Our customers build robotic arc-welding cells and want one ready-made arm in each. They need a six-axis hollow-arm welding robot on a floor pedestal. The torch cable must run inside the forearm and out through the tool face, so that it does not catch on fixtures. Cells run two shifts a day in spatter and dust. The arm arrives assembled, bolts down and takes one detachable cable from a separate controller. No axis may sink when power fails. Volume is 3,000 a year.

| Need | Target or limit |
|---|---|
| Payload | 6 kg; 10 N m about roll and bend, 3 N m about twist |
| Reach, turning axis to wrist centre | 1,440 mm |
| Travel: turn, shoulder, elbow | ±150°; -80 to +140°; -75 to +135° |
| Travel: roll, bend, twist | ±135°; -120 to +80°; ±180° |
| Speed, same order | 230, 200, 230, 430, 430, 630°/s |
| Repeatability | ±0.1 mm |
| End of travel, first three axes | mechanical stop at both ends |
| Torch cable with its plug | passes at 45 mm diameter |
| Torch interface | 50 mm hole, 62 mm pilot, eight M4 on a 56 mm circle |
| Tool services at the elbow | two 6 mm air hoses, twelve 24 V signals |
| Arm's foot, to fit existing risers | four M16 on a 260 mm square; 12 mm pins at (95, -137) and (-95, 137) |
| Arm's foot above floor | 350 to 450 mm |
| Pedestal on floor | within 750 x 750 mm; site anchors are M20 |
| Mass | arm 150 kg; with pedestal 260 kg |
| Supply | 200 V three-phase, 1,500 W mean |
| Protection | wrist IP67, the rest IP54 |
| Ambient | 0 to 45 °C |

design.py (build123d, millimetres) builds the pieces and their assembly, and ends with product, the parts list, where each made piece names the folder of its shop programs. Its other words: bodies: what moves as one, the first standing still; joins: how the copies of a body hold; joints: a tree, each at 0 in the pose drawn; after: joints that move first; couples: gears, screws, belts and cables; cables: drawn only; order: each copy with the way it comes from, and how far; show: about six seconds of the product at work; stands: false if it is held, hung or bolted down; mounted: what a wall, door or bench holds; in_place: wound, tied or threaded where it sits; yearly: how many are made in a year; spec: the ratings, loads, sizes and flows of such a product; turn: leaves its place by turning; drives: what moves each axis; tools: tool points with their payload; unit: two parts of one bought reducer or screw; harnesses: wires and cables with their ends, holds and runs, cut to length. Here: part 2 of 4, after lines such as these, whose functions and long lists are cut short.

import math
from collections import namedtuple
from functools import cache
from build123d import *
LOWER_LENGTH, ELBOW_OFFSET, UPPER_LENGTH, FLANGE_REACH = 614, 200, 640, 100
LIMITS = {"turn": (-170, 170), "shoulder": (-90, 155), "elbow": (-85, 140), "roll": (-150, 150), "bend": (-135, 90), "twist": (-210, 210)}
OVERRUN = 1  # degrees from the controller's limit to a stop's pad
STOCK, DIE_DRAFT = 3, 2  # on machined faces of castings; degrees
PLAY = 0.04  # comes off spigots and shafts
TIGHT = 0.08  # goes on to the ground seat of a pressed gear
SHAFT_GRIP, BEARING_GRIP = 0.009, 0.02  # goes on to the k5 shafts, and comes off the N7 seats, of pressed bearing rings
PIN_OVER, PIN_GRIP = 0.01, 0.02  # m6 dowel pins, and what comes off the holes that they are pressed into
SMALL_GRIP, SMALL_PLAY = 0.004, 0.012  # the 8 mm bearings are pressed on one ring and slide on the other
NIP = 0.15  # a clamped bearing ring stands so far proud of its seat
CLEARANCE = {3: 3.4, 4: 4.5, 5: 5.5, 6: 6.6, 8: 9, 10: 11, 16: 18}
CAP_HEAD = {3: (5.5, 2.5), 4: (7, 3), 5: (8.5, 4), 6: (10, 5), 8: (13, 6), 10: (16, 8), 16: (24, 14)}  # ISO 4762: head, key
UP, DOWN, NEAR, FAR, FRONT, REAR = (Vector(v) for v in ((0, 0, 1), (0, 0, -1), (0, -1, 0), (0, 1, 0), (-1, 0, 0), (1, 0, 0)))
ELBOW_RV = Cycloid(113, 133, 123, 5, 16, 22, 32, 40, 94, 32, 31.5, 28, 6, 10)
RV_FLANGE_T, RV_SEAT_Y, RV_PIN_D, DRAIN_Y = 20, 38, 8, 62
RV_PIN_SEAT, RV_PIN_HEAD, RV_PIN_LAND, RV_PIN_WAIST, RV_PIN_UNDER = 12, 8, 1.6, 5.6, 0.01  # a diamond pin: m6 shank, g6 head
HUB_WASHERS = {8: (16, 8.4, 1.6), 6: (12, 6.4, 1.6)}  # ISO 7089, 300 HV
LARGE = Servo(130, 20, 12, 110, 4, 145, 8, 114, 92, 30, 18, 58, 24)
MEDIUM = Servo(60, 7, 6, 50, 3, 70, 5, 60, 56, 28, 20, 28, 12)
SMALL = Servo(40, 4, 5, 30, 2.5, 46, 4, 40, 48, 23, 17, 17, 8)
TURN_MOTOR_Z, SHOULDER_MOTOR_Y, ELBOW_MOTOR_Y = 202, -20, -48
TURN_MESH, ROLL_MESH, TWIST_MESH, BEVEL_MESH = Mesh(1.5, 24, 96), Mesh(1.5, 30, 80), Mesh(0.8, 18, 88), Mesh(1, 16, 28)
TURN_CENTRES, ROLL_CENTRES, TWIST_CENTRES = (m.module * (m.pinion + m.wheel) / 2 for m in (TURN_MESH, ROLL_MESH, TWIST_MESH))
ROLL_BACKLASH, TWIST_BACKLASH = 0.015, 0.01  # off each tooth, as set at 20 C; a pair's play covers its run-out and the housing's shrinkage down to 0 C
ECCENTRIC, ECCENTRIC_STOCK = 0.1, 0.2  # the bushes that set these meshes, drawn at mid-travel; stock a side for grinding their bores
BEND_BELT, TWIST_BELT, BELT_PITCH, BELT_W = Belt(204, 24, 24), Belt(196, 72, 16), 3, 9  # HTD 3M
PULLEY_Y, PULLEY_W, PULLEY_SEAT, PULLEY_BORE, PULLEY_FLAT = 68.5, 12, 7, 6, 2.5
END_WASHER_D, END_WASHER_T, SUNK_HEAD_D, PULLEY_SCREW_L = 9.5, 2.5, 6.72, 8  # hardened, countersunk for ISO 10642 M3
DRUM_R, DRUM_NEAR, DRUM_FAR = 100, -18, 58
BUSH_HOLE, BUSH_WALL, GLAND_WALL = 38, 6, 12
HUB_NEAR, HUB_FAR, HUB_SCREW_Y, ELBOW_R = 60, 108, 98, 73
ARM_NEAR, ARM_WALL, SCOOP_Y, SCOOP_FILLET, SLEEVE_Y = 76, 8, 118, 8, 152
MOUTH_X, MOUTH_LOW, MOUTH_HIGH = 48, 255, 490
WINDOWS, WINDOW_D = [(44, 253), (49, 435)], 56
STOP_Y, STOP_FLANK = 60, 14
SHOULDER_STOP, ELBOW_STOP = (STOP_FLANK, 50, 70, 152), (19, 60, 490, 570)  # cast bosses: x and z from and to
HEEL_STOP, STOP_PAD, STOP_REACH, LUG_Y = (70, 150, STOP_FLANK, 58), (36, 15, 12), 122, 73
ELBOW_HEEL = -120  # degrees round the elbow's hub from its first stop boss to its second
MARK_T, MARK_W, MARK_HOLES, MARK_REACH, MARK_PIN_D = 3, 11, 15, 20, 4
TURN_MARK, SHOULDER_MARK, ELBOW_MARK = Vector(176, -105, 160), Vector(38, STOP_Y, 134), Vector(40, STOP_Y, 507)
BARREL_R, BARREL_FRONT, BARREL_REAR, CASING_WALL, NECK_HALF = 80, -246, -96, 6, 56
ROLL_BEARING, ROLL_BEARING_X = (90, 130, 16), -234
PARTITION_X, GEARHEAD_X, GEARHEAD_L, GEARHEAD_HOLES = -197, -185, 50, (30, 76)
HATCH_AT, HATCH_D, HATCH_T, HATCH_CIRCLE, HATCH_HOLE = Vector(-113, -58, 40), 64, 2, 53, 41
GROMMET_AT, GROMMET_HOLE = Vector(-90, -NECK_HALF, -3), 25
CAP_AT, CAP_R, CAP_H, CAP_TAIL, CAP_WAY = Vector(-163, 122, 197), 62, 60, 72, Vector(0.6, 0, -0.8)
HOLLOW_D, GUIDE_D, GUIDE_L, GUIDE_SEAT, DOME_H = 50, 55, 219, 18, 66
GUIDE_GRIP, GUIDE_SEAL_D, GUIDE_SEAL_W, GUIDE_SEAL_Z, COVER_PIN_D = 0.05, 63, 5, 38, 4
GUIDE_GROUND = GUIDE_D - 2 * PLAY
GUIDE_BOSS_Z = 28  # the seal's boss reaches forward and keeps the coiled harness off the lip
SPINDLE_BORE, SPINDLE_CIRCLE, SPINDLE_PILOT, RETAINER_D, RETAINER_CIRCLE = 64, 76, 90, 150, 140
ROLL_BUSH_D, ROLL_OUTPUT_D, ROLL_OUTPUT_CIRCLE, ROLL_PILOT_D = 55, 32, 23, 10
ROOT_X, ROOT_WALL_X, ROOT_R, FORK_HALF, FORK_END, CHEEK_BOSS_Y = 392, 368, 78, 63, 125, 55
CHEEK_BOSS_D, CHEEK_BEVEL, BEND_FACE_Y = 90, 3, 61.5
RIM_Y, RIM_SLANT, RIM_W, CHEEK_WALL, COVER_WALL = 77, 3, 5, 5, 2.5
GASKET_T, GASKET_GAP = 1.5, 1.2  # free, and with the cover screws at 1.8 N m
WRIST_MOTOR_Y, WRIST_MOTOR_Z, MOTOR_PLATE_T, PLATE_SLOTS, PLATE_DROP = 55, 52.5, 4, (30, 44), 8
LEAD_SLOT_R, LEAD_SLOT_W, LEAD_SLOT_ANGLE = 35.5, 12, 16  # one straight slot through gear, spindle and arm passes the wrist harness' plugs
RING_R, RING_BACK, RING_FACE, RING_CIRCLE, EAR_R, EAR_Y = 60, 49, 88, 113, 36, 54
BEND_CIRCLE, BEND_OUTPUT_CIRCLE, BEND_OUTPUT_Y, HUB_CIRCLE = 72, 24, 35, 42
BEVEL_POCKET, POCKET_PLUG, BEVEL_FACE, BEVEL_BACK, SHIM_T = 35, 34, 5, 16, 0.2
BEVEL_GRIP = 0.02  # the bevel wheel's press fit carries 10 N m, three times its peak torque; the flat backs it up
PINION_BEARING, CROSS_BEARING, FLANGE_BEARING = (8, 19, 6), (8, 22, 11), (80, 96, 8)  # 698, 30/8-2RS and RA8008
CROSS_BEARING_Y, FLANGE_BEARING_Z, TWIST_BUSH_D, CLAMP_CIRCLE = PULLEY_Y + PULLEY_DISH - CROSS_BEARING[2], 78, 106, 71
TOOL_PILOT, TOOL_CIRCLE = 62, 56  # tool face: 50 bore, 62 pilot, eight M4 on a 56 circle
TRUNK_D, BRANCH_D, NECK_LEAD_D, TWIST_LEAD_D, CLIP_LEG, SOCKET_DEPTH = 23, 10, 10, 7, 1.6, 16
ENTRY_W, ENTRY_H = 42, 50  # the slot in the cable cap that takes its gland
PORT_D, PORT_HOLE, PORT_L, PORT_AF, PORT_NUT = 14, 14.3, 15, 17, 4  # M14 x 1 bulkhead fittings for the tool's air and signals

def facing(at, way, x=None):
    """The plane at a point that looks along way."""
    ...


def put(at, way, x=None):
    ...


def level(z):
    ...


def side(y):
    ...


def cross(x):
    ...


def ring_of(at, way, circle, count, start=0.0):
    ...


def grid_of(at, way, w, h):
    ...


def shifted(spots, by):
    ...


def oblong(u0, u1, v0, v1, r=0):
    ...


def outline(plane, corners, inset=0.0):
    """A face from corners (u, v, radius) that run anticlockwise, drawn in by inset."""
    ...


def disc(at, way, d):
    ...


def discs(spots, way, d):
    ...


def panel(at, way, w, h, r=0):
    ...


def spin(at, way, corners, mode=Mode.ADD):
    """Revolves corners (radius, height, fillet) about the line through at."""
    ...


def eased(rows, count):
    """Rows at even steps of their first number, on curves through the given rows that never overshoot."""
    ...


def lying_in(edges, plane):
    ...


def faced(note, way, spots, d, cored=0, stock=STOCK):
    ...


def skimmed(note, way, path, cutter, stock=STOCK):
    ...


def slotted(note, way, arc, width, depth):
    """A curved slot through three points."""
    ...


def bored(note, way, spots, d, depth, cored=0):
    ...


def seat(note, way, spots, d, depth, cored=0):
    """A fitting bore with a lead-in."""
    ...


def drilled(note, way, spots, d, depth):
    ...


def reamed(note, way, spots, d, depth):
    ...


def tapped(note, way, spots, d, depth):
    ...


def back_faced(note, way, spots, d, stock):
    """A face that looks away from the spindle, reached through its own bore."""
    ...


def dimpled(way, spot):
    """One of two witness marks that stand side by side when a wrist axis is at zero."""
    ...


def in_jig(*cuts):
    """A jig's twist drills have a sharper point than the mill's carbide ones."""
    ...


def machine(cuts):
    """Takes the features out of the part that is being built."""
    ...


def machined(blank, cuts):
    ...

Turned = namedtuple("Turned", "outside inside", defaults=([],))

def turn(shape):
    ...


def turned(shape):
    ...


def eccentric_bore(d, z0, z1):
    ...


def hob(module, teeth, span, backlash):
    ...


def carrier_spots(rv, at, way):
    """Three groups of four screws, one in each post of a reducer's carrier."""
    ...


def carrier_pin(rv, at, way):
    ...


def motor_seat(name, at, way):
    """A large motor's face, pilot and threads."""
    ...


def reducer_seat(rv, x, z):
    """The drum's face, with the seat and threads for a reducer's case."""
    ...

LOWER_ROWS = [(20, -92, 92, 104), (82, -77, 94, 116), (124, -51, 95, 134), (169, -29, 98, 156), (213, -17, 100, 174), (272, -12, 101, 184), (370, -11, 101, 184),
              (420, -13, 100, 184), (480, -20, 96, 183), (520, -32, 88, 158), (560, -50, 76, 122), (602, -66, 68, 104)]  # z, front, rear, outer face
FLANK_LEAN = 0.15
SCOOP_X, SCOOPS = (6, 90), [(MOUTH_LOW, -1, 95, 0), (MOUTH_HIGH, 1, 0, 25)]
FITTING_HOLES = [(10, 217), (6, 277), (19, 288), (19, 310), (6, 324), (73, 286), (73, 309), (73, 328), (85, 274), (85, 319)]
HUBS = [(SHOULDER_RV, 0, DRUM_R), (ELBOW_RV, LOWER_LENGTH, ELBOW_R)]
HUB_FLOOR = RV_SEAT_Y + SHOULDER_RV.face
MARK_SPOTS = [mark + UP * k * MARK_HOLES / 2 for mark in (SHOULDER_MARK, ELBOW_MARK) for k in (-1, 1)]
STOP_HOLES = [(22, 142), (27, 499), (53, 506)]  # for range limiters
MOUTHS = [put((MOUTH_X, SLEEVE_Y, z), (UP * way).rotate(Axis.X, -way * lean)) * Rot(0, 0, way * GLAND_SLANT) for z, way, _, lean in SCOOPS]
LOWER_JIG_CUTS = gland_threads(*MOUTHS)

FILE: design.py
LOWER_CUTS = [
    *(cut for rv, z, r in HUBS for cut in (
        faced("hub rim", NEAR, [(0, HUB_NEAR, z)], 2 * r + 3, rv.flange - 6),
        bored("bolt recess", NEAR, [(0, HUB_NEAR, z)], rv.flange + 4, 12),
        seat("carrier seat", NEAR, [(0, HUB_NEAR + 12, z)], rv.carrier, HUB_FLOOR - HUB_NEAR - 12))),
    *(skimmed("stop boss", NEAR, [(x, STOP_Y, z) for k, x in enumerate(range(x0 + 6, x1 + 6, 15)) for z in (z0, z1)[::(-1) ** k]], 20)
      for x0, x1, z0, z1 in (SHOULDER_STOP, ELBOW_STOP, HEEL_STOP)),
    reamed("pin seats", NEAR, [carrier_pin(rv, (0, HUB_FLOOR, z), FAR) for rv, z, r in HUBS], RV_PIN_D - PIN_GRIP, RV_PIN_SEAT),
    tapped("stop boss threads", NEAR, MARK_SPOTS + [(x, STOP_Y, z) for x, z in STOP_HOLES], 4, 9),
    tapped("fitting threads", NEAR, [(x, ARM_NEAR, z) for x, z in FITTING_HOLES], 6, ARM_WALL + 3),
    *(cut for rv, z, r in HUBS for cut in (
        bored("screw pockets", FAR, carrier_spots(rv, (0, SCOOP_Y, z), FAR), HUB_WASHERS[rv.screw][0] + 1, SCOOP_Y - HUB_SCREW_Y),
        drilled("carrier screw holes", FAR, carrier_spots(rv, (0, HUB_SCREW_Y, z), FAR), CLEARANCE[rv.screw], HUB_SCREW_Y - HUB_FLOOR + 1))),
    drilled("grease ways", FAR, [(0, HUB_FAR, z) for rv, z, r in HUBS], 5, HUB_FAR - HUB_FLOOR + 1),
    tapped("grease ports", FAR, [(0, HUB_FAR, z) for rv, z, r in HUBS], 6, 12),
]


def lower_beam(inset):
    """The waisted beam, scooped out at both ends for the harness; with inset, the room inside it."""
    with BuildPart() as beam:
        loft([outline(level(z), [(x0, ARM_NEAR, 10), (x1, ARM_NEAR, 10), (x1 - 2, y1, 12), (x0 + FLANK_LEAN * (y1 - ARM_NEAR), y1, 12)], inset)
              for z, x0, x1, y1 in eased(LOWER_ROWS, 24)])
        for mouth, way, gusset, lean in SCOOPS:
            end = mouth + way * ((SLEEVE_Y - SCOOP_Y + inset) * math.tan(math.radians(lean)) - (GLAND_WALL - inset) * bool(inset))
            scoop = oblong(SCOOP_X[0], SCOOP_X[1] if gusset and not inset else 130, *sorted((end, mouth + way * 260)), 10)
            with BuildPart(mode=Mode.SUBTRACT) as hollow:
                extrude(outline(side(SCOOP_Y - inset), scoop, -inset), 100, dir=FAR.rotate(Axis.X, -way * lean))
                fillet(lying_in(hollow.edges(), side(SCOOP_Y - inset)), SCOOP_FILLET + inset)
            if gusset and not inset:  # the rear flank runs down to the scoop's floor as a gusset
                slope = [(190, mouth - way * 4), (190, mouth + way * 200), (SCOOP_Y, mouth + way * 200), (SCOOP_Y, mouth + way * gusset, gusset)]
                extrude(outline(cross(MOUTH_X), slope[::way]), 80, dir=REAR, mode=Mode.SUBTRACT)
        if inset:
            extrude([disc((0, HUB_NEAR, z), FAR, 2 * r - 4) for rv, z, r in HUBS], 140, mode=Mode.SUBTRACT)
    return beam.part.solids().sort_by(SortBy.VOLUME)[-1]


@cache
def lower_casting():
    with BuildPart() as arm:
        add(lower_beam(0))
        with BuildPart():  # the stop bosses grow out of the hubs' rims
            extrude([outline(side(STOP_Y - STOCK), oblong(*stop, 9)) for stop in (SHOULDER_STOP, ELBOW_STOP)], ARM_NEAR + 2 - STOP_Y + STOCK, dir=FAR)
            extrude(outline(side(STOP_Y - STOCK), oblong(*HEEL_STOP, 9)), 37, dir=FAR)
            heel = [(-ELBOW_STOP[0], -116, 3), (-ELBOW_STOP[0], -55), (-62, -32), (-40, -116, 8)]  # stops the raised elbow
            extrude(Pos(0, 0, LOWER_LENGTH) * Rot(0, ELBOW_HEEL, 0) * outline(side(HUB_NEAR + 2), heel), 30, dir=FAR)
            extrude([disc((0, 0, z), FAR, 2 * r - 4) for rv, z, r in HUBS], HUB_FAR, mode=Mode.SUBTRACT)
        for rv, z, r in HUBS:
            spin((0, 0, z), FAR, [(0, HUB_FLOOR - STOCK), (rv.carrier / 2 - STOCK, HUB_FLOOR - STOCK), (rv.carrier / 2 - STOCK, 69), (rv.flange / 2 - 1, 69),
                                  (rv.flange / 2 - 1, HUB_NEAR - STOCK), (r, HUB_NEAR - STOCK), (r - 1, HUB_FAR, 14), (0, HUB_FAR)])
        extrude(outline(side(ARM_NEAR + 8), [(-9, 323), (99, 375), (99, 385), (-9, 333)]), 11, dir=NEAR, taper=10)  # rib across the inner face
        add(lower_beam(ARM_WALL), mode=Mode.SUBTRACT)
        extrude(discs([(x, ARM_NEAR - 4, z) for x, z in WINDOWS], FAR, WINDOW_D), 20, mode=Mode.SUBTRACT)
        for mouth in MOUTHS:
            extrude(mouth * disc(UP, DOWN, BUSH_HOLE), GLAND_WALL + 10, mode=Mode.SUBTRACT)
    return arm.part


def make_lower_arm():
    return machined(lower_casting(), LOWER_CUTS + LOWER_JIG_CUTS)


def make_stop_pad():  # rubber of 90 Shore A, bonded to a lug; the boss only ever presses it on to its seat
    with BuildPart() as pad:
        extrude(panel((0, 0, 0), UP, *STOP_PAD[:2], 2), STOP_PAD[2])
    return pad.part


# ======== Elbow casing

def on_roll(x, y=0):
    return Vector(x, y, ELBOW_OFFSET)


ELBOW_MOTOR_AT = Vector(0, ELBOW_MOTOR_Y, 0)
NECK = [(-240, 190), (-240, 112, 40), (-134, 3, 300), (-46, -78, 60), (20, -70, 14), (36, 66, 14), (-70, 74, 40), (-108, 96, 26), (-108, 190)]
NECK_BLEND = [(-55.5, 116), (55.5, 116), (56, 137, 70), (72, 166), (-72, 166), (-56, 137, 70)]
SHELF = [(-79, 44, 2), (-71.5, 44, 2), (-71.5, 71.5, 24), (54, 71.5, 10), (65, 62, 2), (70, 67, 2), (56, 81, 14), (-79, 81, 30)]
SHELF_HOLE = Vector(-48, -70, 76)
BARREL_ROOM = [(0, -260), (72, -260), (72, -237), (59.5, -237), (59.5, -200), (45, -200), (45, -187), (74, -187, 5), (74, -90), (0, -90)]
MOTOR_BAY = oblong(20, 121, -60, 60, 16)
REAR_SPOTS, REAR_PINS = [(-61, 37), (-61, -37), (8, 71), (8, -71), (92, 60), (92, -60)], [(-30, 65), (-30, -65)]  # y, z from the roll axis
CAP_PLACE = put(CAP_AT, FAR, CAP_WAY)
CAP_SPOTS = ring_of((0, 0, 0), UP, 2 * CAP_R - 13, 4, 45)
CAP_PLAN = [(-CAP_R, -CAP_R, CAP_R - 1), (22, -CAP_R, 60), (CAP_TAIL, -26, 5), (CAP_TAIL, 26, 5), (22, CAP_R, 60), (-CAP_R, CAP_R, CAP_R - 1)]
GEARHEAD_AT = on_roll(GEARHEAD_X, ROLL_CENTRES)
ROLL_BUSH_AT = GEARHEAD_AT + DOWN * ECCENTRIC
FEEDER_SPOTS = [on_roll(-126, y) + UP * (BARREL_R + 6) for y in (-32, 32)]  # for a wire feeder
MARK_PAD = on_roll(-238, -BARREL_R - 5)
ELBOW_GREASE, CASING_CLIP_AT, CASING_EARTH = Vector(ELBOW_R + 2, -4, 0), Vector(-107, 30, 257), Vector(-107, 40, 150)
ROLL_GREASE, ROLL_VENT = on_roll(-226, 97), on_roll(-207) + UP * BARREL_R
ELBOW_PIN = Vector(ELBOW_MARK.X, 50, ELBOW_MARK.Z + MARK_REACH - LOWER_LENGTH)
# of the pads on the lug that stops the elbow both ways; past +140 the crushed pad would let the roll motor's hood near the lower arm
ELBOW_SEATS = [Rot(0, boss - end - hand * OVERRUN, 0) * Pos(-hand * (ELBOW_STOP[0] - STOP_PAD[2]), 0, -96)
               for end, hand, boss in zip(LIMITS["elbow"], (-1, 1), (0, ELBOW_HEEL))]
CASING_CUTS = [
    *reducer_seat(ELBOW_RV, 0, 0),
    faced("cap face", FAR, [CAP_AT], 2 * CAP_TAIL + 16, 2 * CAP_R - 24),
    drilled("zero pin hole", FAR, [ELBOW_PIN], MARK_PIN_D, 13),
    tapped("cap threads", FAR, [(CAP_PLACE * Pos(p)).position for p in CAP_SPOTS], 4, 10),
    *motor_seat("elbow", ELBOW_MOTOR_AT, NEAR),
    faced("hatch face", NEAR, [HATCH_AT], HATCH_D + 2, 38, 2),
    tapped("hatch threads", NEAR, ring_of(HATCH_AT, NEAR, HATCH_CIRCLE, 4, 45), 4, 10),
    tapped("tie thread", NEAR, [SHELF_HOLE], 4, 8),
    drilled("grommet hole", NEAR, [GROMMET_AT], GROMMET_HOLE, CASING_WALL + 2),
    tapped("zero-mark threads", NEAR, [MARK_PAD + UP * z for z in (-15, -5, 5, 15)], 4, 5),
    dimpled(NEAR, MARK_PAD + FRONT * 4),
    faced("front face", FRONT, [on_roll(BARREL_FRONT)], 2 * BARREL_R + 4, 140),
    seat("retainer seat", FRONT, [on_roll(BARREL_FRONT)], RETAINER_D, ROLL_BEARING_X + NIP - BARREL_FRONT, 119),
    seat("bearing seat", FRONT, [on_roll(ROLL_BEARING_X + NIP)], ROLL_BEARING[1] + PLAY, ROLL_BEARING[2] - NIP, 119),
    bored("gear chamber", FRONT, [on_roll(ROLL_BEARING_X + ROLL_BEARING[2])], 125, 21, 90),
    seat("rear seal seat", FRONT, [on_roll(PARTITION_X)], 100, 6, 90),
    bored("hub clearance", FRONT, [on_roll(PARTITION_X + 6)], 95, 5, 90),
    faced("grease boss", FRONT, [ROLL_GREASE], 20),
    tapped("grease port", FRONT, [ROLL_GREASE], 6, 13),
    tapped("retainer threads", FRONT, ring_of(on_roll(ROLL_BEARING_X + NIP), FRONT, RETAINER_CIRCLE, 8, 22.5), 4, 11),
    skimmed("rear face", REAR, [on_roll(BARREL_REAR, y) + UP * z for y, z in
                                ((-70, -36), (-20, -72), (30, -70), (112, -54), (112, 54), (30, 70), (-20, 72), (-70, 36), (-70, -36))], 50),
    skimmed("gearhead face", REAR, [GEARHEAD_AT + Vector(0, y, z) for y, z in ((0, 0), (0, 36), (19, 36), (19, -36), (-19, -36), (-19, 36), (0, 36), (0, -36))], 20, 2),
    faced("clip and earth bosses", REAR, [CASING_CLIP_AT, CASING_EARTH], 18, stock=2),
    tapped("clip and earth threads", REAR, [CASING_CLIP_AT, CASING_EARTH], 5, 11),
    bored("collar recess", REAR, [ROLL_BUSH_AT], ROLL_BUSH_D + 9, 4, MEDIUM.pilot - 2 * STOCK),
    seat("eccentric bush seat", REAR, [ROLL_BUSH_AT + FRONT * 4], ROLL_BUSH_D, 6.5, MEDIUM.pilot - 2 * STOCK),
    bored("pinion chamber", REAR, [ROLL_BUSH_AT + FRONT * 10.5], MEDIUM.pilot, 19.5, MEDIUM.pilot - 2 * STOCK),
    reamed("pin holes", REAR, [on_roll(BARREL_REAR, y) + UP * z for y, z in REAR_PINS], COVER_PIN_D - PIN_GRIP, 9),
    tapped("gearhead threads", REAR, grid_of(GEARHEAD_AT, REAR, *GEARHEAD_HOLES), 5, 10),
    tapped("cover threads", REAR, [on_roll(BARREL_REAR, y) + UP * z for y, z in REAR_SPOTS], 5, 12),
    drilled("grease way", REAR, [ELBOW_GREASE], 5, 24),
    tapped("grease port", REAR, [ELBOW_GREASE], 6, 12),
    tapped("feeder threads", UP, FEEDER_SPOTS, 6, 12),
    drilled("grease outlet", UP, [ROLL_VENT], 5, 19),
    tapped("grease outlet", UP, [ROLL_VENT], 6, 8),
]


def neck(inset):
    with BuildPart() as body:
        loft([outline(side(k * (NECK_HALF - inset)), NECK, inset + draft) for k, draft in ((-1, 0.3), (0, -0.8), (1, 0.3))], ruled=True)
        fillet([e for k in (-1, 1) for e in lying_in(body.edges(), side(k * (NECK_HALF - inset))) if e.center().Z < 175], 11 - inset)
        if inset:
            extrude(disc((0, -NECK_HALF, 0), FAR, 2 * ELBOW_R - 4), 2 * NECK_HALF, mode=Mode.SUBTRACT)
            extrude(panel((0, -NECK_HALF, 0), FAR, 154, 170, 30), 34, mode=Mode.SUBTRACT)
            extrude(disc(on_roll(BARREL_FRONT), REAR, 2 * BARREL_R - 2), 66, mode=Mode.SUBTRACT)
    return body.part.solids().sort_by(SortBy.VOLUME)[-1]


@cache
def casing_casting():
    rear = Plane(on_roll(BARREL_REAR + STOCK), FAR, REAR)
    with BuildPart() as casing:
        add(neck(0))
        with BuildSketch(facing(rear.origin, FRONT, NEAR)):
            Circle(BARREL_R)
        extrude(amount=BARREL_REAR - BARREL_FRONT + 2 * STOCK)
        extrude(outline(cross(-226), NECK_BLEND), 104, dir=REAR)  # the neck flows into the barrel
        extrude(panel(MARK_PAD, FAR, 14, 52, 5), 12)
        extrude(outline(rear, MOTOR_BAY), -130)
        fillet([e for e in lying_in(casing.edges(), rear.offset(-130)) if (e.center() - on_roll(-223)).length > BARREL_R + 2], 10)
        extrude(disc(CAP_AT + FAR * STOCK, NEAR, 2 * CAP_R + 2), 80)
        extrude(CAP_PLACE * outline(level(STOCK), CAP_PLAN, -1.5), 10, dir=NEAR)  # ledge under the whole of the cable cap
        extrude(disc(ROLL_GREASE + FRONT * STOCK, REAR, 16), 8)
        extrude(disc((0, -44, 0), FAR, 2 * ELBOW_R), DRUM_FAR + STOCK + 44)
        extrude(outline(side(ELBOW_MOTOR_Y + 2.5), oblong(-72.5, 72.5, -110, 72.5, 24)), 20, dir=NEAR, mode=Mode.SUBTRACT)
        extrude(panel(ELBOW_MOTOR_AT + NEAR * STOCK, FAR, LARGE.flange, LARGE.flange, 22), 29)
        extrude(outline(side(SHELF_HOLE.Y), SHELF), 46, dir=FAR)  # guards the motor
        extrude(disc(HATCH_AT + NEAR * 2, FAR, HATCH_D), 8)
        extrude(disc(ELBOW_GREASE, FRONT, 16), 6)
        with BuildPart():
            corners = [(ELBOW_SEATS[k] * Pos(0, 0, z)).position for k, z in ((0, -19), (0, 34), (1, 34), (1, -19))]
            extrude(outline(side(LUG_Y), [(p.X, p.Z, 2) for p in corners]), 31, dir=NEAR)
            extrude(disc((0, DRUM_FAR - 1, 0), FAR, 2 * ELBOW_R + 10), 20, mode=Mode.SUBTRACT)
        extrude(outline(facing(ELBOW_PIN, NEAR, ELBOW_PIN), oblong(-30, 6, -7, 7, 6)), 12)  # zero pin's ear
        for y, z in REAR_SPOTS:
            spin(rear.from_local_coords((y, z)), FRONT, [(0, 0), (8, 0), (8, 28, 7), (0, 28)])
        for spot in FEEDER_SPOTS:
            extrude(panel(spot + DOWN * 26, UP, 42, 30, 12), 26, taper=10)
        add(neck(CASING_WALL), mode=Mode.SUBTRACT)
        with BuildPart(mode=Mode.SUBTRACT):  # rooms for the roll drive and the harness
            spin(on_roll(0), REAR, BARREL_ROOM)
            extrude(outline(rear, MOTOR_BAY, CASING_WALL), GEARHEAD_X - 1 - BARREL_REAR - STOCK)
            extrude(disc(CAP_AT + FAR * STOCK, NEAR, 2 * CAP_R - 24), 11)
            extrude(discs([rear.from_local_coords(p) for p in REAR_SPOTS], FRONT, 14), 24, mode=Mode.SUBTRACT)
            extrude(discs([rear.from_local_coords(p) for p in REAR_PINS], FRONT, 12), 18, mode=Mode.SUBTRACT)
            for boss in (CASING_CLIP_AT, CASING_EARTH):
                extrude(outline(facing(boss + REAR * 2, FRONT, boss - on_roll(0)), oblong(-6, 16, -6, 6, 5.5)), 18, mode=Mode.SUBTRACT)
            extrude(panel(GEARHEAD_AT + REAR * 2, FRONT, 56, 90, 14), 8, mode=Mode.SUBTRACT)
            extrude(disc(GEARHEAD_AT + REAR * 4, FRONT, MEDIUM.pilot - 2 * STOCK), 34)
            extrude(panel(GEARHEAD_AT + Vector(4, 30, 0), FRONT, 20, 26, 3), 8)  # a pin reaches the eccentric bush's collar here
        extrude(disc((0, -60, 0), FAR, LARGE.pilot - 2 * STOCK), 130, mode=Mode.SUBTRACT)
        extrude(disc((0, RV_SEAT_Y + STOCK, 0), FAR, ELBOW_RV.flange - 4), 30, mode=Mode.SUBTRACT)
        extrude(disc(HATCH_AT + NEAR * 2, FAR, HATCH_HOLE), 14, mode=Mode.SUBTRACT)
    return casing.part


def make_elbow_casing():
    return machined(casing_casting(), CASING_CUTS)


def hatch_plate(thickness, bore=0):
    with BuildPart() as plate:
        with BuildSketch():
            Circle(HATCH_D / 2)
            with PolarLocations(HATCH_CIRCLE / 2, 4, 45):
                Circle(CLEARANCE[4] / 2, mode=Mode.SUBTRACT)
        extrude(amount=thickness)
        if bore:
            Hole(bore / 2)
    return plate.part


def make_hatch():
    return hatch_plate(HATCH_T)


def make_hatch_gasket():
    return hatch_plate(GASKET_T, HATCH_HOLE)


DOME = [(0, -2), (79.5, -2), (78, 24, 8), (56, 44, 20), (31, 50, 4), (30, DOME_H, 2), (0, DOME_H)]
DOME_ROOM = [(0, -2), (74, -2), (73, 22, 10), (53, 39.5, 16), (36.5, 43, 2), (36, GUIDE_BOSS_Z - 2), (29.5, GUIDE_BOSS_Z - 2), (29.5, 41), (23.5, 41), (23.5, DOME_H), (0, DOME_H)]
DOME_SCREW_Z, MOTOR_HOOD_H = 16, 72
DOME_LUG = oblong(-31, -15, 72, 82, 3)  # to lever the cover off its pins
DOME_CUTS = [skimmed("joint face", DOWN, [(x, y, 0) for x, y in ((-60, -58), (110, -58), (110, 58), (-60, 58), (-60, -58), (-60, 0), (110, 0))], 80, 2),
             faced("seal boss", DOWN, [(0, 0, GUIDE_BOSS_Z)], 76, 46, 2),
             seat("seal seat", DOWN, [(0, 0, GUIDE_BOSS_Z)], GUIDE_SEAL_D, GUIDE_SEAL_Z + GUIDE_SEAL_W - GUIDE_BOSS_Z, 46),
             bored("tube clearance", DOWN, [(0, 0, GUIDE_SEAL_Z + GUIDE_SEAL_W)], GUIDE_D + 2, 3, 46),
             bored("cable way", DOWN, [(0, 0, GUIDE_SEAL_Z + GUIDE_SEAL_W + 3)], HOLLOW_D, 21, 46),
             drilled("screw holes", DOWN, [(x, y, 0) for x, y in REAR_SPOTS], CLEARANCE[5], DOME_SCREW_Z + 3),
             reamed("pin holes", DOWN, [(x, y, 0) for x, y in REAR_PINS], COVER_PIN_D + PLAY, 8),
             bored("screw pockets", UP, [(x, y, 40) for x, y in REAR_SPOTS], 9.5, 40 - DOME_SCREW_Z)]


@cache
def dome_casting():
    with BuildPart() as cover:
        extrude(outline(level(-2), MOTOR_BAY), DOME_SCREW_Z + 4, taper=DIE_DRAFT)  # collar and hood over the roll motor
        fillet(lying_in(cover.edges(), level(DOME_SCREW_Z + 2)), 5)
        extrude(panel((ROLL_CENTRES, 0, 4), UP, MEDIUM.flange + 16, MEDIUM.flange + 16, 14), MOTOR_HOOD_H - 4, taper=DIE_DRAFT)
        fillet(lying_in(cover.edges(), level(MOTOR_HOOD_H)), 5)
        spin((0, 0, 0), UP, DOME)
        extrude(outline(level(-2), DOME_LUG), DOME_SCREW_Z + 4, taper=DIE_DRAFT)
        extrude(discs([(x, y, -2) for x, y in REAR_SPOTS[4:]], UP, 16), DOME_SCREW_Z + 3, taper=DIE_DRAFT)
        with BuildPart(mode=Mode.SUBTRACT):
            spin((0, 0, 0), UP, DOME_ROOM)
            extrude(outline(level(-2), MOTOR_BAY, CASING_WALL), DOME_SCREW_Z - 1)
            extrude(panel((ROLL_CENTRES, 0, -2), UP, MEDIUM.flange + 4, MEDIUM.flange + 4, 8), MOTOR_HOOD_H - 3)
            extrude(discs([(x, y, -2) for x, y in REAR_SPOTS + REAR_PINS], UP, 16), 42, mode=Mode.SUBTRACT)
    return cover.part


def make_rear_cover():
    return machined(dome_casting(), DOME_CUTS)


def make_rear_gasket():
    with BuildPart() as gasket:
        with BuildSketch():
            Circle(BARREL_R - 0.5)
            add(outline(Plane.XY, MOTOR_BAY))
            Circle(BARREL_R - CASING_WALL, mode=Mode.SUBTRACT)
            add(outline(Plane.XY, MOTOR_BAY, CASING_WALL), mode=Mode.SUBTRACT)
            with Locations(REAR_SPOTS + REAR_PINS):
                Circle(7.5)
            for amount in (1, -1):  # rounds the notches for the rule
                offset(amount=amount)
            for spots, hole in ((REAR_SPOTS, CLEARANCE[5]), (REAR_PINS, CLEARANCE[4])):
                with Locations(spots):
                    Circle(hole / 2, mode=Mode.SUBTRACT)
        extrude(amount=GASKET_T)
    return gasket.part


CAP_CROWN_R, CAP_CROWN_H = 47, 9
CAP_SCREW_Z, CAP_MOUTH = 8, Vector(CAP_TAIL, 0, ENTRY_H / 2)
CAP_PAD_T, CAP_PORTS = 9, [(-CAP_R, -11.5, 40), (-CAP_R, 11.5, 40), (-CAP_R, 0, 18)]
CAP_PORT_CUTS = [drilled("port holes", FRONT, CAP_PORTS, PORT_HOLE, CAP_PAD_T + 1)]
CAP_CUTS = [skimmed("joint face", DOWN, [(-45, -32, 0), (75, -32, 0), (75, 32, 0), (-45, 32, 0), (-45, -32, 0)], 80, 2),
            drilled("screw holes", DOWN, CAP_SPOTS, CLEARANCE[4], CAP_SCREW_Z + 3),
            faced("screw faces", UP, shifted(CAP_SPOTS, UP * CAP_SCREW_Z), 9, stock=1)]


def cap_crown(inset):
    r, z = CAP_CROWN_R - inset, CAP_H - inset
    spin((0, 0, 0), UP, [(0, z), (r, z), (r - 10, z + CAP_CROWN_H, 20 - inset), (0, z + CAP_CROWN_H)])


@cache
def cap_casting():
    with BuildPart() as cap:
        extrude(outline(level(-2), CAP_PLAN), CAP_H + 2)
        fillet(lying_in(cap.edges(), level(CAP_H)), 6)
        cap_crown(0)
        with BuildPart(mode=Mode.SUBTRACT) as room:
            extrude(outline(level(-2), CAP_PLAN, 4), CAP_H - 2)
            fillet(lying_in(room.edges(), level(CAP_H - 4)), 3)
            cap_crown(4)
            split(bisect_by=cross(CAP_TAIL - BUSH_WALL), keep=Keep.BOTTOM)
            extrude([outline(facing(p + DOWN * 2, UP, p), oblong(-9.5, 30, -9.5, 9.5, 9)) for p in CAP_SPOTS], CAP_H, mode=Mode.SUBTRACT)
        extrude([outline(facing(p + UP * (CAP_SCREW_Z + 1), UP, p), oblong(-5.5, 30, -5.5, 5.5, 5)) for p in CAP_SPOTS], CAP_H, mode=Mode.SUBTRACT)
        extrude(panel((-CAP_R, 0, 30), REAR, 46, 48, 6), CAP_PAD_T)
        extrude(panel(CAP_MOUTH + DOWN * 3, FRONT, ENTRY_W, ENTRY_H + 6, 3), BUSH_WALL + 1, mode=Mode.SUBTRACT)  # open to the joint face: the cap goes on over the laid harness
    return cap.part


def make_cable_cap():
    return machined(cap_casting(), CAP_CUTS + CAP_PORT_CUTS)


def make_cap_gasket():
    with BuildPart() as gasket:
        with BuildSketch():
            add(outline(Plane.XY, CAP_PLAN))
            Circle(CAP_R - 12, mode=Mode.SUBTRACT)
            with Locations(CAP_SPOTS):
                Circle(CLEARANCE[4] / 2, mode=Mode.SUBTRACT)
        extrude(amount=GASKET_T)
    return gasket.part


def make_guide_tube():  # the torch cable's way through the roll axis; it turns with the upper arm, and the wrist harness is coiled round it
    """The press fit in the upper arm centres it. Its far end has no bearing: only the dust seal's lip touches it."""
    with BuildPart() as tube:
        with BuildSketch():
            Circle(GUIDE_GROUND / 2)
            Circle(HOLLOW_D / 2, mode=Mode.SUBTRACT)
        extrude(amount=GUIDE_L)
    return tube.part


def spindle_spots(at, way):
    """Nine even places; the lead slot takes the top one, and screws the rest."""
    return ring_of(at, way, SPINDLE_CIRCLE, 9, 90)[1:]

def lead_slot(at, way):
    return [ring_of(at, way, 2 * LEAD_SLOT_R, 1, 90 + k * LEAD_SLOT_ANGLE)[0] for k in (-1, 0, 1)]


SPINDLE_X = ROOT_X - UPPER_LENGTH - 3
SPINDLE = Turned([(SPINDLE_PILOT - PLAY, 3.5), (100 - PLAY, ROLL_BEARING_X - SPINDLE_X - 3.5, -2.75), (ROLL_BEARING[0] - 0.02, 11.8)],
                 [(SPINDLE_BORE, ROLL_BEARING_X - SPINDLE_X + 11.8)])
SPINDLE_CUTS = [drilled("screw holes", DOWN, spindle_spots((0, 0, 0), UP), CLEARANCE[5], 29.5),
                slotted("lead slot", DOWN, lead_slot((0, 0, 0), UP), LEAD_SLOT_W, 29.5)]
ROLL_GEAR = Turned([(ROLL_BEARING[0] + SHAFT_GRIP, 4), (100, 5), (ROLL_MESH.module * (ROLL_MESH.wheel + 2), 14), (90, 11, 2.25)], [(SPINDLE_BORE, 34)])
ROLL_GEAR_TEETH = (9, 23)
ROLL_GEAR_CUTS = [cut._replace(depth=34.5) for cut in SPINDLE_CUTS]
ROLL_PINION = Turned([(ROLL_OUTPUT_D, 5), (ROLL_MESH.module * (ROLL_MESH.pinion + 2), 16)], [(ROLL_PILOT_D - PIN_GRIP, 21)])
ROLL_PINION_TEETH, ROLL_PINION_GRIP = (5, 21), 15.5
ROLL_PINION_CUTS = [bored("screw pockets", UP, ring_of((0, 0, 21), UP, ROLL_OUTPUT_CIRCLE, 6), 9, 21 - ROLL_PINION_GRIP),
                    drilled("screw holes", UP, ring_of((0, 0, ROLL_PINION_GRIP), UP, ROLL_OUTPUT_CIRCLE, 6), CLEARANCE[5], ROLL_PINION_GRIP + 0.5)]
ROLL_BUSH = Turned([(ROLL_BUSH_D + 5, 4), (ROLL_BUSH_D - PLAY / 2, 6)], [(MEDIUM.pilot - 2 * ECCENTRIC_STOCK, 10)])
ROLL_BUSH_CUTS = in_jig(*(drilled("pin hole", (p - UP * 2).normalized(), [p], 2, 3) for p in ring_of((0, 0, 2), UP, ROLL_BUSH_D + 5, 12)))
ROLL_RETAINER = Turned([(RETAINER_D - 0.15, 12)], [(115, 8), (112, 2), (120, 2)])
ROLL_RETAINER_CUTS = [bored("screw pockets", DOWN, ring_of((0, 0, 0), DOWN, RETAINER_CIRCLE, 8, 22.5), 7.5, 5),
                      drilled("screw holes", DOWN, ring_of((0, 0, 5), DOWN, RETAINER_CIRCLE, 8, 22.5), CLEARANCE[4], 7.5)]


def make_roll_spindle():
    with BuildPart() as spindle:
        turn(SPINDLE)
        machine(SPINDLE_CUTS)
    return spindle.part


def make_roll_gear():
    with BuildPart() as gear:
        turn(ROLL_GEAR)
        machine(ROLL_GEAR_CUTS)
        hob(ROLL_MESH.module, ROLL_MESH.wheel, ROLL_GEAR_TEETH, ROLL_BACKLASH)
    return gear.part


def make_roll_pinion():  # its six screws draw it on to the gearhead's pilot, so no press loads that unit's bearings
    with BuildPart() as pinion:
        turn(ROLL_PINION)
        hob(ROLL_MESH.module, ROLL_MESH.pinion, ROLL_PINION_TEETH, ROLL_BACKLASH)
        machine(ROLL_PINION_CUTS)
    return pinion.part


def make_roll_eccentric():  # carries the gearhead, and is turned until the mesh has its backlash before that is screwed tight
    with BuildPart() as bush:
        turn(ROLL_BUSH)
        machine(ROLL_BUSH_CUTS)
        eccentric_bore(MEDIUM.pilot, 0, 10)
    return bush.part


def make_roll_retainer():  # clamps the bearing's outer ring and carries the front seal
    with BuildPart() as retainer:
        turn(ROLL_RETAINER)
        machine(ROLL_RETAINER_CUTS)
    return retainer.part


# ======== Upper arm

def belt_centres(belt):
    r1, r2 = (n * BELT_PITCH / (2 * math.pi) for n in (belt.driven, belt.driver))
    free = belt.teeth * BELT_PITCH - math.pi * (r1 + r2)
    return (free + math.sqrt(free ** 2 - 8 * (r1 - r2) ** 2)) / 4


def rim(hand, lift=0.0):
    """The joint face of a side cover; the arm narrows toward its root. hand: -1 near, 1 far."""
    way = Vector(0, hand, 0).rotate(Axis.Z, -hand * RIM_SLANT)
    return facing(Vector(0, hand * RIM_Y, 0) + way * lift, way)


def on_rim(hand, points, lift=0.0):
    return [rim(hand, lift).from_local_coords((p.X, -hand * p.Y)) for p in map(Vector, points)]


def plate_spots(hand, lift=0.0):
    return [WRIST_MOTORS[hand] + Vector(hand * x, hand * lift, -PLATE_DROP) for x in PLATE_SLOTS]


ARCH = [(-52, -53, 50), (20, -52, 120), (125, -35, 300), (250, -35, 600), (380, -41, 45), (380, 73, 12), (290, 81, 600), (185, 81, 400), (-52, 44, 50)]
ARCH_CROWN = 3  # at the die's parting line
TROUGH_ROWS = [(60, FORK_HALF - 0.5), (130, 57), (200, 50), (300, 45), (345, 40), (ROOT_WALL_X, 30)]  # x, half width
COVER_CROWN = [(-60, -5), (390, -5), (390, 5.5), (318, 24.2, 200), (-60, 4.4)]  # x, height over the joint face
COVER_SPOTS = [outline(Plane.XY, ARCH, 5.5).outer_wire().closest_points(Vector(p))[0] for p in
               ((-41, 21), (48, 52), (125, 63), (192, 72), (295, 73), (374, 58), (366, -18), (287, -31), (198, -30), (124, -31), (58, -40), (-31, -36))]
WRIST_MOTORS = {hand: Vector(math.sqrt(belt_centres(belt) ** 2 - WRIST_MOTOR_Z ** 2), hand * WRIST_MOTOR_Y, WRIST_MOTOR_Z) for hand, belt in ((1, BEND_BELT), (-1, TWIST_BELT))}
RIM_PATH = [(-40, -14), (-22, -36), (20, -38), (125, -22), (335, -26), (362.2, -10), (362.2, 66), (185, 64), (-24, 32), (-40, 12), (-40, -14)]
ARM_CLIP_AT = Vector(350, BRANCH_D / 2 + 2, LEAD_SLOT_R + 16)
LEAD_CLIP_SPOTS = [Vector(x, 56, 26) for x in (302, 190)]  # they hold the twist motor's leads against the trough, under the bend belt
ARM_EARTH = Vector(326, 40, 61)
ARM_BOSS = Vector(168, 0, 85)  # for a clamp of the user's hoses
UPPER_CUTS = [
    *(cut for hand in (-1, 1) for cut in (
        skimmed("cover face", rim(hand).z_dir, on_rim(hand, RIM_PATH), 40, 2),
        tapped("cover threads", rim(hand).z_dir, on_rim(hand, [p for p in COVER_SPOTS if not 40 < p.X < 130]), 4, 8),
        tapped("cover threads through the cheek", rim(hand).z_dir, on_rim(hand, [p for p in COVER_SPOTS if 40 < p.X < 130]), 4, 16))),
    *(cut for hand in (-1, 1) for cut in (
        skimmed("motor plate pad", FAR * hand, [WRIST_MOTORS[hand] + Vector(hand * x, 0, -PLATE_DROP) for x in (24, 50)], 20, 2),
        tapped("motor plate threads", FAR * hand, plate_spots(hand), 4, 10))),
    faced("reducer face", FAR, [(0, BEND_FACE_Y, 0)], 81, 54, FORK_HALF + CHEEK_WALL - BEND_FACE_Y),
    seat("reducer seat", FAR, [(0, BEND_FACE_Y, 0)], 60, 10, 54),
    tapped("reducer threads", FAR, ring_of((0, BEND_FACE_Y, 0), FAR, BEND_CIRCLE, 6, 20), 4, 8),
    faced("earth boss", FAR, [ARM_EARTH], 14, stock=2),
    tapped("earth thread", FAR, [ARM_EARTH], 5, 11),
    faced("lead clip bosses", FAR, LEAD_CLIP_SPOTS, 18, stock=2),
    tapped("lead clip threads", FAR, LEAD_CLIP_SPOTS, 5, 10),
    *(back_faced("inside of the fork", FAR * hand, [(0, hand * CHEEK_BOSS_Y, 0)], CHEEK_BOSS_D + 3, 2) for hand in (-1, 1)),
    faced("clip boss", NEAR, [ARM_CLIP_AT], 20, stock=2),
    tapped("clip thread", NEAR, [ARM_CLIP_AT], 5, 11),
    faced("pulley recess", NEAR, [(0, -FORK_HALF - 4, 0)], 74, 59, 1),
    seat("support bearing seat", NEAR, [(0, -FORK_HALF - 4, 0)], 65 - BEARING_GRIP, 15, 59),
    faced("root face", REAR, [(ROOT_X, 0, 0)], 2 * ROOT_R + 4, 48),
    seat("spindle seat", REAR, [(ROOT_X, 0, 0)], SPINDLE_PILOT, 3, 46),
    seat("guide tube seat", REAR, [(ROOT_X - 3, 0, 0)], GUIDE_GROUND - GUIDE_GRIP, GUIDE_SEAT, 46),
    bored("cable way", REAR, [(ROOT_X - 3 - GUIDE_SEAT, 0, 0)], HOLLOW_D, 3.5, 46),
    slotted("lead slot", REAR, lead_slot((ROOT_X - 3, 0, 0), REAR), LEAD_SLOT_W, 21.5),
    tapped("spindle threads", REAR, spindle_spots((ROOT_X - 3, 0, 0), REAR), 5, 14),
]
UPPER_JIG_CUTS = in_jig(tapped("clamp thread", UP, [ARM_BOSS], 5, 7.5), dimpled(NEAR, (ROOT_X - 4, -ROOT_R, 0)), dimpled(FRONT, (-52.5, -70, 0)))


def trough(grow):
    """The fork's gap and the channel under the arch, in which the torch cable runs."""
    with BuildPart() as body:
        loft([outline(cross(x + grow * (x > 360)), oblong(-half, half, -130, HOLLOW_D / 2, 22), -grow) for x, half in eased(TROUGH_ROWS, 10)])
        extrude(outline(level(-140), oblong(-160, FORK_END, -FORK_HALF, FORK_HALF, 48), -grow), 260)
    return body.part


@cache
def upper_casting():
    with BuildPart() as arm:
        loft([outline(side(y), ARCH, inset) for y, inset in ((-82, 0.8), (0, -ARCH_CROWN), (82, 0.8))])
        for hand in (-1, 1):
            split(bisect_by=rim(hand, 2), keep=Keep.BOTTOM)
        with BuildPart():  # the root flares into its flange
            spin((0, 0, 0), REAR, [(0, 318), (36, 318), (50, 345, 60), (ROOT_R - 1, 378, 8), (ROOT_R - 1, 385), (0, 385)])
            for hand in (-1, 1):
                split(bisect_by=rim(hand, -1), keep=Keep.BOTTOM)
        extrude(disc((384, 0, 0), REAR, 2 * ROOT_R), ROOT_X + STOCK - 384)
        spin(ARM_BOSS, DOWN, [(0, 0), (7, 0, 1.5), (10, 14), (0, 14)])
        with BuildPart(mode=Mode.SUBTRACT):  # rooms for motors and belts
            extrude(outline(side(-90), ARCH, RIM_W), 180, dir=FAR)
            add(trough(CHEEK_WALL), mode=Mode.SUBTRACT)
            extrude(disc((ROOT_WALL_X, 0, 0), REAR, 96), 20, mode=Mode.SUBTRACT)
            extrude(outline(facing(ARM_CLIP_AT + NEAR * 2, FAR, UP), oblong(-6, 34, -6, 6, 5.5)), 19, mode=Mode.SUBTRACT)
            extrude(outline(facing(ARM_EARTH + FAR * 2, NEAR, UP), oblong(-6, 20, -6, 6, 5.5)), 19, mode=Mode.SUBTRACT)
            extrude(discs(shifted(LEAD_CLIP_SPOTS, FAR * 2), NEAR, 12), 20, mode=Mode.SUBTRACT)
            for hand in (-1, 1):
                extrude(discs(on_rim(hand, COVER_SPOTS, 40), -rim(hand).z_dir, 10), 54, mode=Mode.SUBTRACT)
                extrude(panel(WRIST_MOTORS[hand] + Vector(hand * 37, hand * 2, -PLATE_DROP), NEAR * hand, 26, 16, 4), 16, mode=Mode.SUBTRACT)
                extrude(panel(WRIST_MOTORS[hand] + Vector(hand * 37, -hand, -22), NEAR * hand, 20, 24), 12, mode=Mode.SUBTRACT)
        add(trough(0), mode=Mode.SUBTRACT)
        r, h = CHEEK_BOSS_D / 2, FORK_HALF + 3 - CHEEK_BOSS_Y
        for hand in (-1, 1):  # no chamfer mill reaches into the fork, so the bosses are cast with a bevel that outlasts their facing
            spin((0, hand * (CHEEK_BOSS_Y - 2), 0), FAR * hand, [(0, 0), (r - CHEEK_BEVEL, 0), (r, CHEEK_BEVEL), (r, h), (0, h)])
        extrude(disc((0, 0, 0), FAR, 54), 70, mode=Mode.SUBTRACT)
        extrude(disc((0, 0, 0), NEAR, 59), 70, mode=Mode.SUBTRACT)
        extrude(disc((360, 0, 0), REAR, 46), 40, mode=Mode.SUBTRACT)
    return arm.part


def make_upper_arm():
    return machined(upper_casting(), UPPER_CUTS + UPPER_JIG_CUTS)


def cover_body(inset):
    with BuildPart() as body:
        extrude(outline(level(0), ARCH, inset), 30, taper=3)
        extrude(outline(side(-100), COVER_CROWN, inset), 200, dir=FAR, mode=Mode.INTERSECT)
        crown = [f for f in body.faces() if f.normal_at().Z > 0.8]
        fillet([e for f in crown for e in f.edges() if sum(e in g.edges() for g in crown) == 1], 4 - inset)
        edge = outline(Plane.XY, ARCH).outer_wire()
        for spot in COVER_SPOTS:  # screw pockets, open to the edge
            floor = facing(spot + UP * (COVER_WALL - 1.2 * inset), UP, edge.closest_points(spot)[0] - spot)
            extrude(outline(floor.offset(30), oblong(-5.8, 20, -5.8, 5.8, 5.6), -inset).faces()[0], 30, dir=DOWN, taper=3, mode=Mode.SUBTRACT)
    return body.part


@cache
def cover_casting(hand):
    with BuildPart() as cover:
        if hand > 0:
            add(cover_casting(-1))
            mirror(about=Plane.XZ, mode=Mode.REPLACE)
        else:
            add(cover_body(0))
            add(cover_body(COVER_WALL), mode=Mode.SUBTRACT)
    return cover.part


def cover_cuts(hand):
    return in_jig(drilled("screw holes", DOWN, [(p.X, -hand * p.Y, 0) for p in COVER_SPOTS], CLEARANCE[4], COVER_WALL + 0.5),
                  drilled("seat for a gauge pin", UP, [(-46, 0, 5.1)], 5, 0.4))


def make_left_cover():
    return machined(cover_casting(-1), cover_cuts(-1))


def make_right_cover():
    return machined(cover_casting(1), cover_cuts(1))


def make_side_gasket():
    with BuildPart() as gasket:
        with BuildSketch():
            add(outline(Plane.XY, ARCH))
            add(outline(Plane.XY, ARCH, RIM_W), mode=Mode.SUBTRACT)
            with Locations(COVER_SPOTS):
                Circle(5.3)
                Circle(CLEARANCE[4] / 2, mode=Mode.SUBTRACT)
        extrude(amount=GASKET_T)
    return gasket.part


def make_motor_plate():  # its slots tension the belt
    half = SMALL.flange / 2 + 1.5
    with BuildPart() as plate:
        with BuildSketch():
            add(outline(Plane.XY, [(-half, -half, 3), (half, -half, 3), (half, -1, 3), (53, -1, 3), (53, 17, 3), (half, half, 3), (-half, half, 3)]))
            Circle(SMALL.pilot / 2 + 0.2, mode=Mode.SUBTRACT)
            with PolarLocations(SMALL.circle / 2, 2, 45):
                Circle(CLEARANCE[SMALL.bolt] / 2, mode=Mode.SUBTRACT)
            with Locations([(x, PLATE_DROP) for x in PLATE_SLOTS]):
                SlotCenterToCenter(4, CLEARANCE[4], mode=Mode.SUBTRACT)
        extrude(amount=MOTOR_PLATE_T)
    return plate.part


# ======== Wrist

def on_twist(reach, y=0):
    return Vector(-reach, y, 0)


EAR = [(-58, -28), (-20, -EAR_R, 60), (EAR_R, -EAR_R, EAR_R - 0.5), (EAR_R, EAR_R, EAR_R - 0.5), (-20, EAR_R, 60), (-58, 28)]
GEAR_FLOOR, SHAFT_BEARINGS, BUSH_FLOOR = 56, (22, 50), FLANGE_BEARING_Z - 2  # from the bend axis
KEEPERS = [on_twist(GEAR_FLOOR, -TWIST_CENTRES) + UP * z for z in (-12.7, 12.7)]  # washers lap the pinion's front bearing and take the bevel gears' thrust
OUTPUT_SCREW_Y = HOLLOW_D / 2 + 5  # a straight driver reaches these screws through the bevel gears' pocket
WRIST_GREASE, WRIST_VENT = Vector(EAR_R, -TWIST_CENTRES, 0), Vector(-RING_BACK, 12, -44)
GAUGE_PAD = facing(on_twist(70) + Vector(0, 0, RING_R + 2).rotate(Axis.X, 56), UP.rotate(Axis.X, 56))
WRIST_CUTS = [
    faced("ring face", FRONT, [on_twist(RING_FACE - NIP)], 2 * RING_R + 4, 90, 2 + NIP),
    seat("eccentric bush seat", FRONT, [on_twist(RING_FACE - NIP) + DOWN * ECCENTRIC], TWIST_BUSH_D, RING_FACE - NIP - BUSH_FLOOR, 96),
    bored("gear chamber", FRONT, [on_twist(BUSH_FLOOR)], 102, BUSH_FLOOR - GEAR_FLOOR, 52),
    bored("way in for the pinion shaft", FRONT, [on_twist(BUSH_FLOOR, -TWIST_CENTRES)], PINION_BEARING[1] + 1.5, BUSH_FLOOR - GEAR_FLOOR, 18),
    seat("rear seal seat", FRONT, [on_twist(GEAR_FLOOR)], 63, 5, 52),
    bored("tube clearance", FRONT, [on_twist(GEAR_FLOOR - 5)], 57, 2.5, 52),
    seat("pinion shaft bore", FRONT, [on_twist(GEAR_FLOOR, -TWIST_CENTRES)], PINION_BEARING[1] + SMALL_PLAY, GEAR_FLOOR - SHAFT_BEARINGS[0]),
    bored("shaft clearance", FRONT, [on_twist(SHAFT_BEARINGS[0], -TWIST_CENTRES)], 15, 8),
    tapped("keeper threads", FRONT, KEEPERS, 3, 6),
    tapped("retainer threads", FRONT, ring_of(on_twist(RING_FACE - NIP), FRONT, RING_CIRCLE, 8, 22.5), 3, 8),
    faced("ear face", FAR, [(0, EAR_Y, 0)], CHEEK_BOSS_D + 5, 54, 2),
    bored("reducer pocket", FAR, [(0, EAR_Y, 0)], 62, EAR_Y - BEND_OUTPUT_Y - 3),
    seat("output seat", FAR, [(0, BEND_OUTPUT_Y + 3, 0)], 44, 3),
    drilled("output screw holes", FAR, ring_of((0, BEND_OUTPUT_Y, 0), FAR, BEND_OUTPUT_CIRCLE, 6), CLEARANCE[5], 8),
    faced("ear face", NEAR, [(0, -EAR_Y, 0)], CHEEK_BOSS_D + 5, 28, 2),
    seat("bevel gear pocket", NEAR, [(0, -EAR_Y, 0)], BEVEL_POCKET, 23, 28),
    bored("plug seat", NEAR, [(0, 23 - EAR_Y, 0)], POCKET_PLUG, 7, 28),
    faced("output screw face", NEAR, [(0, OUTPUT_SCREW_Y, 0)], POCKET_PLUG - 1, stock=2),
    tapped("hub threads", NEAR, ring_of((0, -EAR_Y, 0), NEAR, HUB_CIRCLE, 4, 45), 3, 9),
]
WRIST_JIG_CUTS = in_jig(drilled("grease way", REAR, [WRIST_GREASE], 5, 20), tapped("grease ports", REAR, [WRIST_GREASE, WRIST_VENT], 6, 9),
                        tapped("gauge threads", GAUGE_PAD.z_dir, [GAUGE_PAD.from_local_coords(p) for p in ((3, 5), (-2, -4), (10, -2))], 4, 5),
                        dimpled(NEAR, on_twist(60, -RING_R)))


@cache
def wrist_casting():
    with BuildPart() as wrist:
        for hand, inner in ((1, OUTPUT_SCREW_Y - 2), (-1, HOLLOW_D / 2)):
            with BuildPart() as ear:
                extrude(outline(side(hand * inner), EAR), EAR_Y + 2 - inner, dir=FAR * hand)
                fillet([e for e in lying_in(ear.edges(), side(hand * inner)) if e.center().X > -57], 3)
        spin((0, 0, 0), FRONT, [(26, RING_BACK), (RING_R, RING_BACK, 5), (RING_R, RING_FACE + 2), (48, RING_FACE + 2), (48, GEAR_FLOOR + 2, 2), (26, GEAR_FLOOR + 2)])
        extrude(panel((-70, 0, RING_R - 6), UP, 32, 44, 6), 11, taper=10)
        extrude(outline(GAUGE_PAD, oblong(-10, 16, -10, 11, 4)), -8)
        for hand in (-1, 1):  # label pads
            way = Vector(0, 0, -1).rotate(Axis.X, hand * 42)
            extrude(panel(on_twist(70) + way * (RING_R - 6), way, 32, 36, 4), 6.5)
        for hand, d, depth in ((1, 56, 16), (-1, 30, 32)):
            extrude(disc((0, hand * (EAR_Y + 2), 0), NEAR * hand, d), depth, taper=DIE_DRAFT, mode=Mode.SUBTRACT)
    return wrist.part


def make_wrist_body():
    return machined(wrist_casting(), WRIST_CUTS + WRIST_JIG_CUTS)


WRIST_HUB = Turned([(BEVEL_POCKET - PLAY, 2), (50 + SHAFT_GRIP, 8), (54, 3), (28, 8.5)], [(29, 7.5), (CROSS_BEARING[1] - 2 * SMALL_GRIP, 12.5), (18, 1.5)])
WRIST_HUB_CUTS = [bored("screw pockets", UP, ring_of((0, 0, 13), UP, HUB_CIRCLE, 4, 45), 6, 3),
                  drilled("screw holes", UP, ring_of((0, 0, 10), UP, HUB_CIRCLE, 4, 45), CLEARANCE[3], 8.5)]
TWIST_SHAFT_FROM = 6
TWIST_SHAFT = Turned([(PULLEY_BORE + BEVEL_GRIP, 10.5), (PINION_BEARING[0] + SMALL_GRIP, 39.5), (10.5, 1.5), (TWIST_MESH.module * (TWIST_MESH.pinion + 2), 10.5)])
TWIST_SHAFT_TEETH = (51.5, 62)
TWIST_SHAFT_CUTS = [skimmed("driving flat", REAR, [(PULLEY_FLAT, y, 4) for y in (-9, 9)], 12, 0.5)]
TWIST_SPACER, BEVEL_SPACER = (Turned([(10.5, length)], [(8.2, length)]) for length in
                              (SHAFT_BEARINGS[1] - SHAFT_BEARINGS[0] - PINION_BEARING[2], SHAFT_BEARINGS[0] - BEVEL_BACK - SHIM_T))
TWIST_GEAR = Turned([(TWIST_MESH.module * (TWIST_MESH.wheel + 2), 9), (66, 4)], [(56, 13)])
TWIST_GEAR_TEETH = (0, 9)
TWIST_BUSH_L = RING_FACE - NIP - BUSH_FLOOR
TWIST_BUSH = Turned([(TWIST_BUSH_D - PLAY / 2, TWIST_BUSH_L)], [(91, 2), (FLANGE_BEARING[1] - 2 * ECCENTRIC_STOCK, TWIST_BUSH_L - 2)])
TWIST_BUSH_CUTS = [drilled("holes for a pin spanner", UP, ring_of((0, 0, TWIST_BUSH_L), UP, TWIST_BUSH_D - 5, 2), 2.5, 4)]
FLANGE_D = 85
CLAMP_RING = Turned([(FLANGE_D, 6)], [(60.2, 6)])
CLAMP_RING_CUTS = [tapped("clamp threads", UP, ring_of((0, 0, 6), UP, CLAMP_CIRCLE, 8), 3, 7)]
TOOL_FLANGE = Turned([(55, 7.5, -1.5), (56 + TIGHT, 13.5), (60, 7.2), (FLANGE_BEARING[0] - 0.02, 7.8), (FLANGE_D, 11, 2.25), (TOOL_PILOT, 3)], [(HOLLOW_D, 50)])
TOOL_FLANGE_CUTS = [tapped("tool threads", UP, ring_of((0, 0, 50), UP, TOOL_CIRCLE, 8, 22.5), 4, 9),
                    reamed("tool pin hole", UP, ring_of((0, 0, 47), UP, CLAMP_CIRCLE, 1, 22.5), 4, 6),
                    bored("screw pockets", UP, ring_of((0, 0, 47), UP, CLAMP_CIRCLE, 8), 6, 4.5),
                    drilled("screw holes", UP, ring_of((0, 0, 42.5), UP, CLAMP_CIRCLE, 8), CLEARANCE[3], 15)]
FLANGE_RETAINER = Turned([(FLANGE_BEARING[1] - PLAY, 2), (2 * RING_R, 8)], [(90, 4), (FLANGE_D + 10, 6)])
FLANGE_RETAINER_CUTS = [bored("screw pockets", UP, ring_of((0, 0, 10), UP, RING_CIRCLE, 8, 22.5), 8, 3),
                        drilled("screw holes", UP, ring_of((0, 0, 7), UP, RING_CIRCLE, 8, 22.5), CLEARANCE[3], 5.5),
                        dimpled(UP, ring_of((0, 0, 10), UP, FLANGE_D + 15, 1, 22.5)[0])]


def make_wrist_hub():  # the wrist's journal, with the cross shaft's bearing inside
    with BuildPart() as hub:
        turn(WRIST_HUB)
        machine(WRIST_HUB_CUTS)
    return hub.part


def make_twist_shaft():  # small and solid, it moves under 0.01 in the quench; its case is 0.15 deep
    with BuildPart() as shaft:
        turn(TWIST_SHAFT)
        machine(TWIST_SHAFT_CUTS)
        hob(TWIST_MESH.module, TWIST_MESH.pinion, TWIST_SHAFT_TEETH, TWIST_BACKLASH)
    return shaft.part


def make_twist_spacer():
    with BuildPart() as spacer:
        turn(TWIST_SPACER)
    return spacer.part


def make_bevel_spacer():  # backs the bevel wheel against the rear bearing
    with BuildPart() as spacer:
        turn(BEVEL_SPACER)
    return spacer.part


def make_twist_gear():
    with BuildPart() as gear:
        turn(TWIST_GEAR)
        hob(TWIST_MESH.module, TWIST_MESH.wheel, TWIST_GEAR_TEETH, TWIST_BACKLASH)
    return gear.part


def make_twist_eccentric():  # carries the flange bearing, and is turned until the mesh has its backlash before the retainer clamps it
    with BuildPart() as bush:
        turn(TWIST_BUSH)
        machine(TWIST_BUSH_CUTS)
        eccentric_bore(FLANGE_BEARING[1] + PLAY / 2, 2, TWIST_BUSH_L)
    return bush.part


def make_clamp_ring():  # eight screws draw it against the flange bearing's inner ring
    with BuildPart() as ring:
        turn(CLAMP_RING)
        machine(CLAMP_RING_CUTS)
    return ring.part


def make_tool_flange():
    with BuildPart() as flange:
        turn(TOOL_FLANGE)
        machine(TOOL_FLANGE_CUTS)
    return flange.part


def make_flange_retainer():
    with BuildPart() as retainer:
        turn(FLANGE_RETAINER)
        machine(FLANGE_RETAINER_CUTS)
    return retainer.part


# ======== Bought parts

ORIGIN = Vector(0, 0, 0)


def sleeve(d, bore, z0, z1, mode=Mode.ADD):
    spin(ORIGIN, UP, oblong(bore / 2, d / 2, z0, z1), mode)


@cache
def make_cap_screw(d, length):
    head, key = CAP_HEAD[d]
    with BuildPart() as screw:
        spin(ORIGIN, UP, [(0, -length), (0.4 * d, -length), (d / 2, 0.1 * d - length), (d / 2, 0), (head / 2, 0), (head / 2, 0.9 * d), (head / 2 - 0.1 * d, d), (0, d)])
        with BuildSketch(level(d)):
            RegularPolygon(key / 2, 6, major_radius=False)
        extrude(amount=-0.55 * d, mode=Mode.SUBTRACT)
    return screw.part


@cache
def make_washer(d, bore, thickness):
    with BuildPart() as washer:
        sleeve(d, bore, 0, thickness)
    return washer.part


@cache
def make_end_washer():
    with BuildPart() as washer:
        spin(ORIGIN, UP, [(1.6, 0), (END_WASHER_D / 2, 0), (END_WASHER_D / 2, END_WASHER_T), (SUNK_HEAD_D / 2, END_WASHER_T), (1.6, END_WASHER_T + 1.6 - SUNK_HEAD_D / 2)])
    return washer.part


@cache
def make_pulley_screw():
    with BuildPart() as screw:
        spin(ORIGIN, UP, [(0, -PULLEY_SCREW_L), (1.2, -PULLEY_SCREW_L), (1.5, 0.3 - PULLEY_SCREW_L), (1.5, 1.5 - SUNK_HEAD_D / 2), (SUNK_HEAD_D / 2, 0), (0, 0)])
        with BuildSketch():
            RegularPolygon(1, 6, major_radius=False)
        extrude(amount=-1.3, mode=Mode.SUBTRACT)
    return screw.part


@cache
def make_set_screw(d):
    with BuildPart() as screw:
        sleeve(d, 0, -d, 0)
        with BuildSketch():
            RegularPolygon(d / 4, 6, major_radius=False)
        extrude(amount=-0.4 * d, mode=Mode.SUBTRACT)
    return screw.part


@cache
def make_dowel(d, length):
    return turned(Turned([(d + PIN_OVER, length)]))


@cache
def make_diamond_pin():
    """The carrier's spigot centres it, and this pin only sets its angle: the two lands face along the bolt circle, and the head is relieved toward the spigot, along x."""
    r = RV_PIN_D / 2
    with BuildPart() as pin:
        turn(Turned([(RV_PIN_D + PIN_OVER, RV_PIN_SEAT), (RV_PIN_D - RV_PIN_UNDER, RV_PIN_HEAD, 0.8)]))
        with BuildSketch(level(RV_PIN_SEAT)):
            Polygon((RV_PIN_LAND / 2, -r), (2 * r, -r), (2 * r, r), (RV_PIN_LAND / 2, r), (RV_PIN_WAIST / 2, 0), align=None)
            mirror(about=Plane.YZ)
        extrude(amount=RV_PIN_HEAD, dir=UP, mode=Mode.SUBTRACT)
    return pin.part
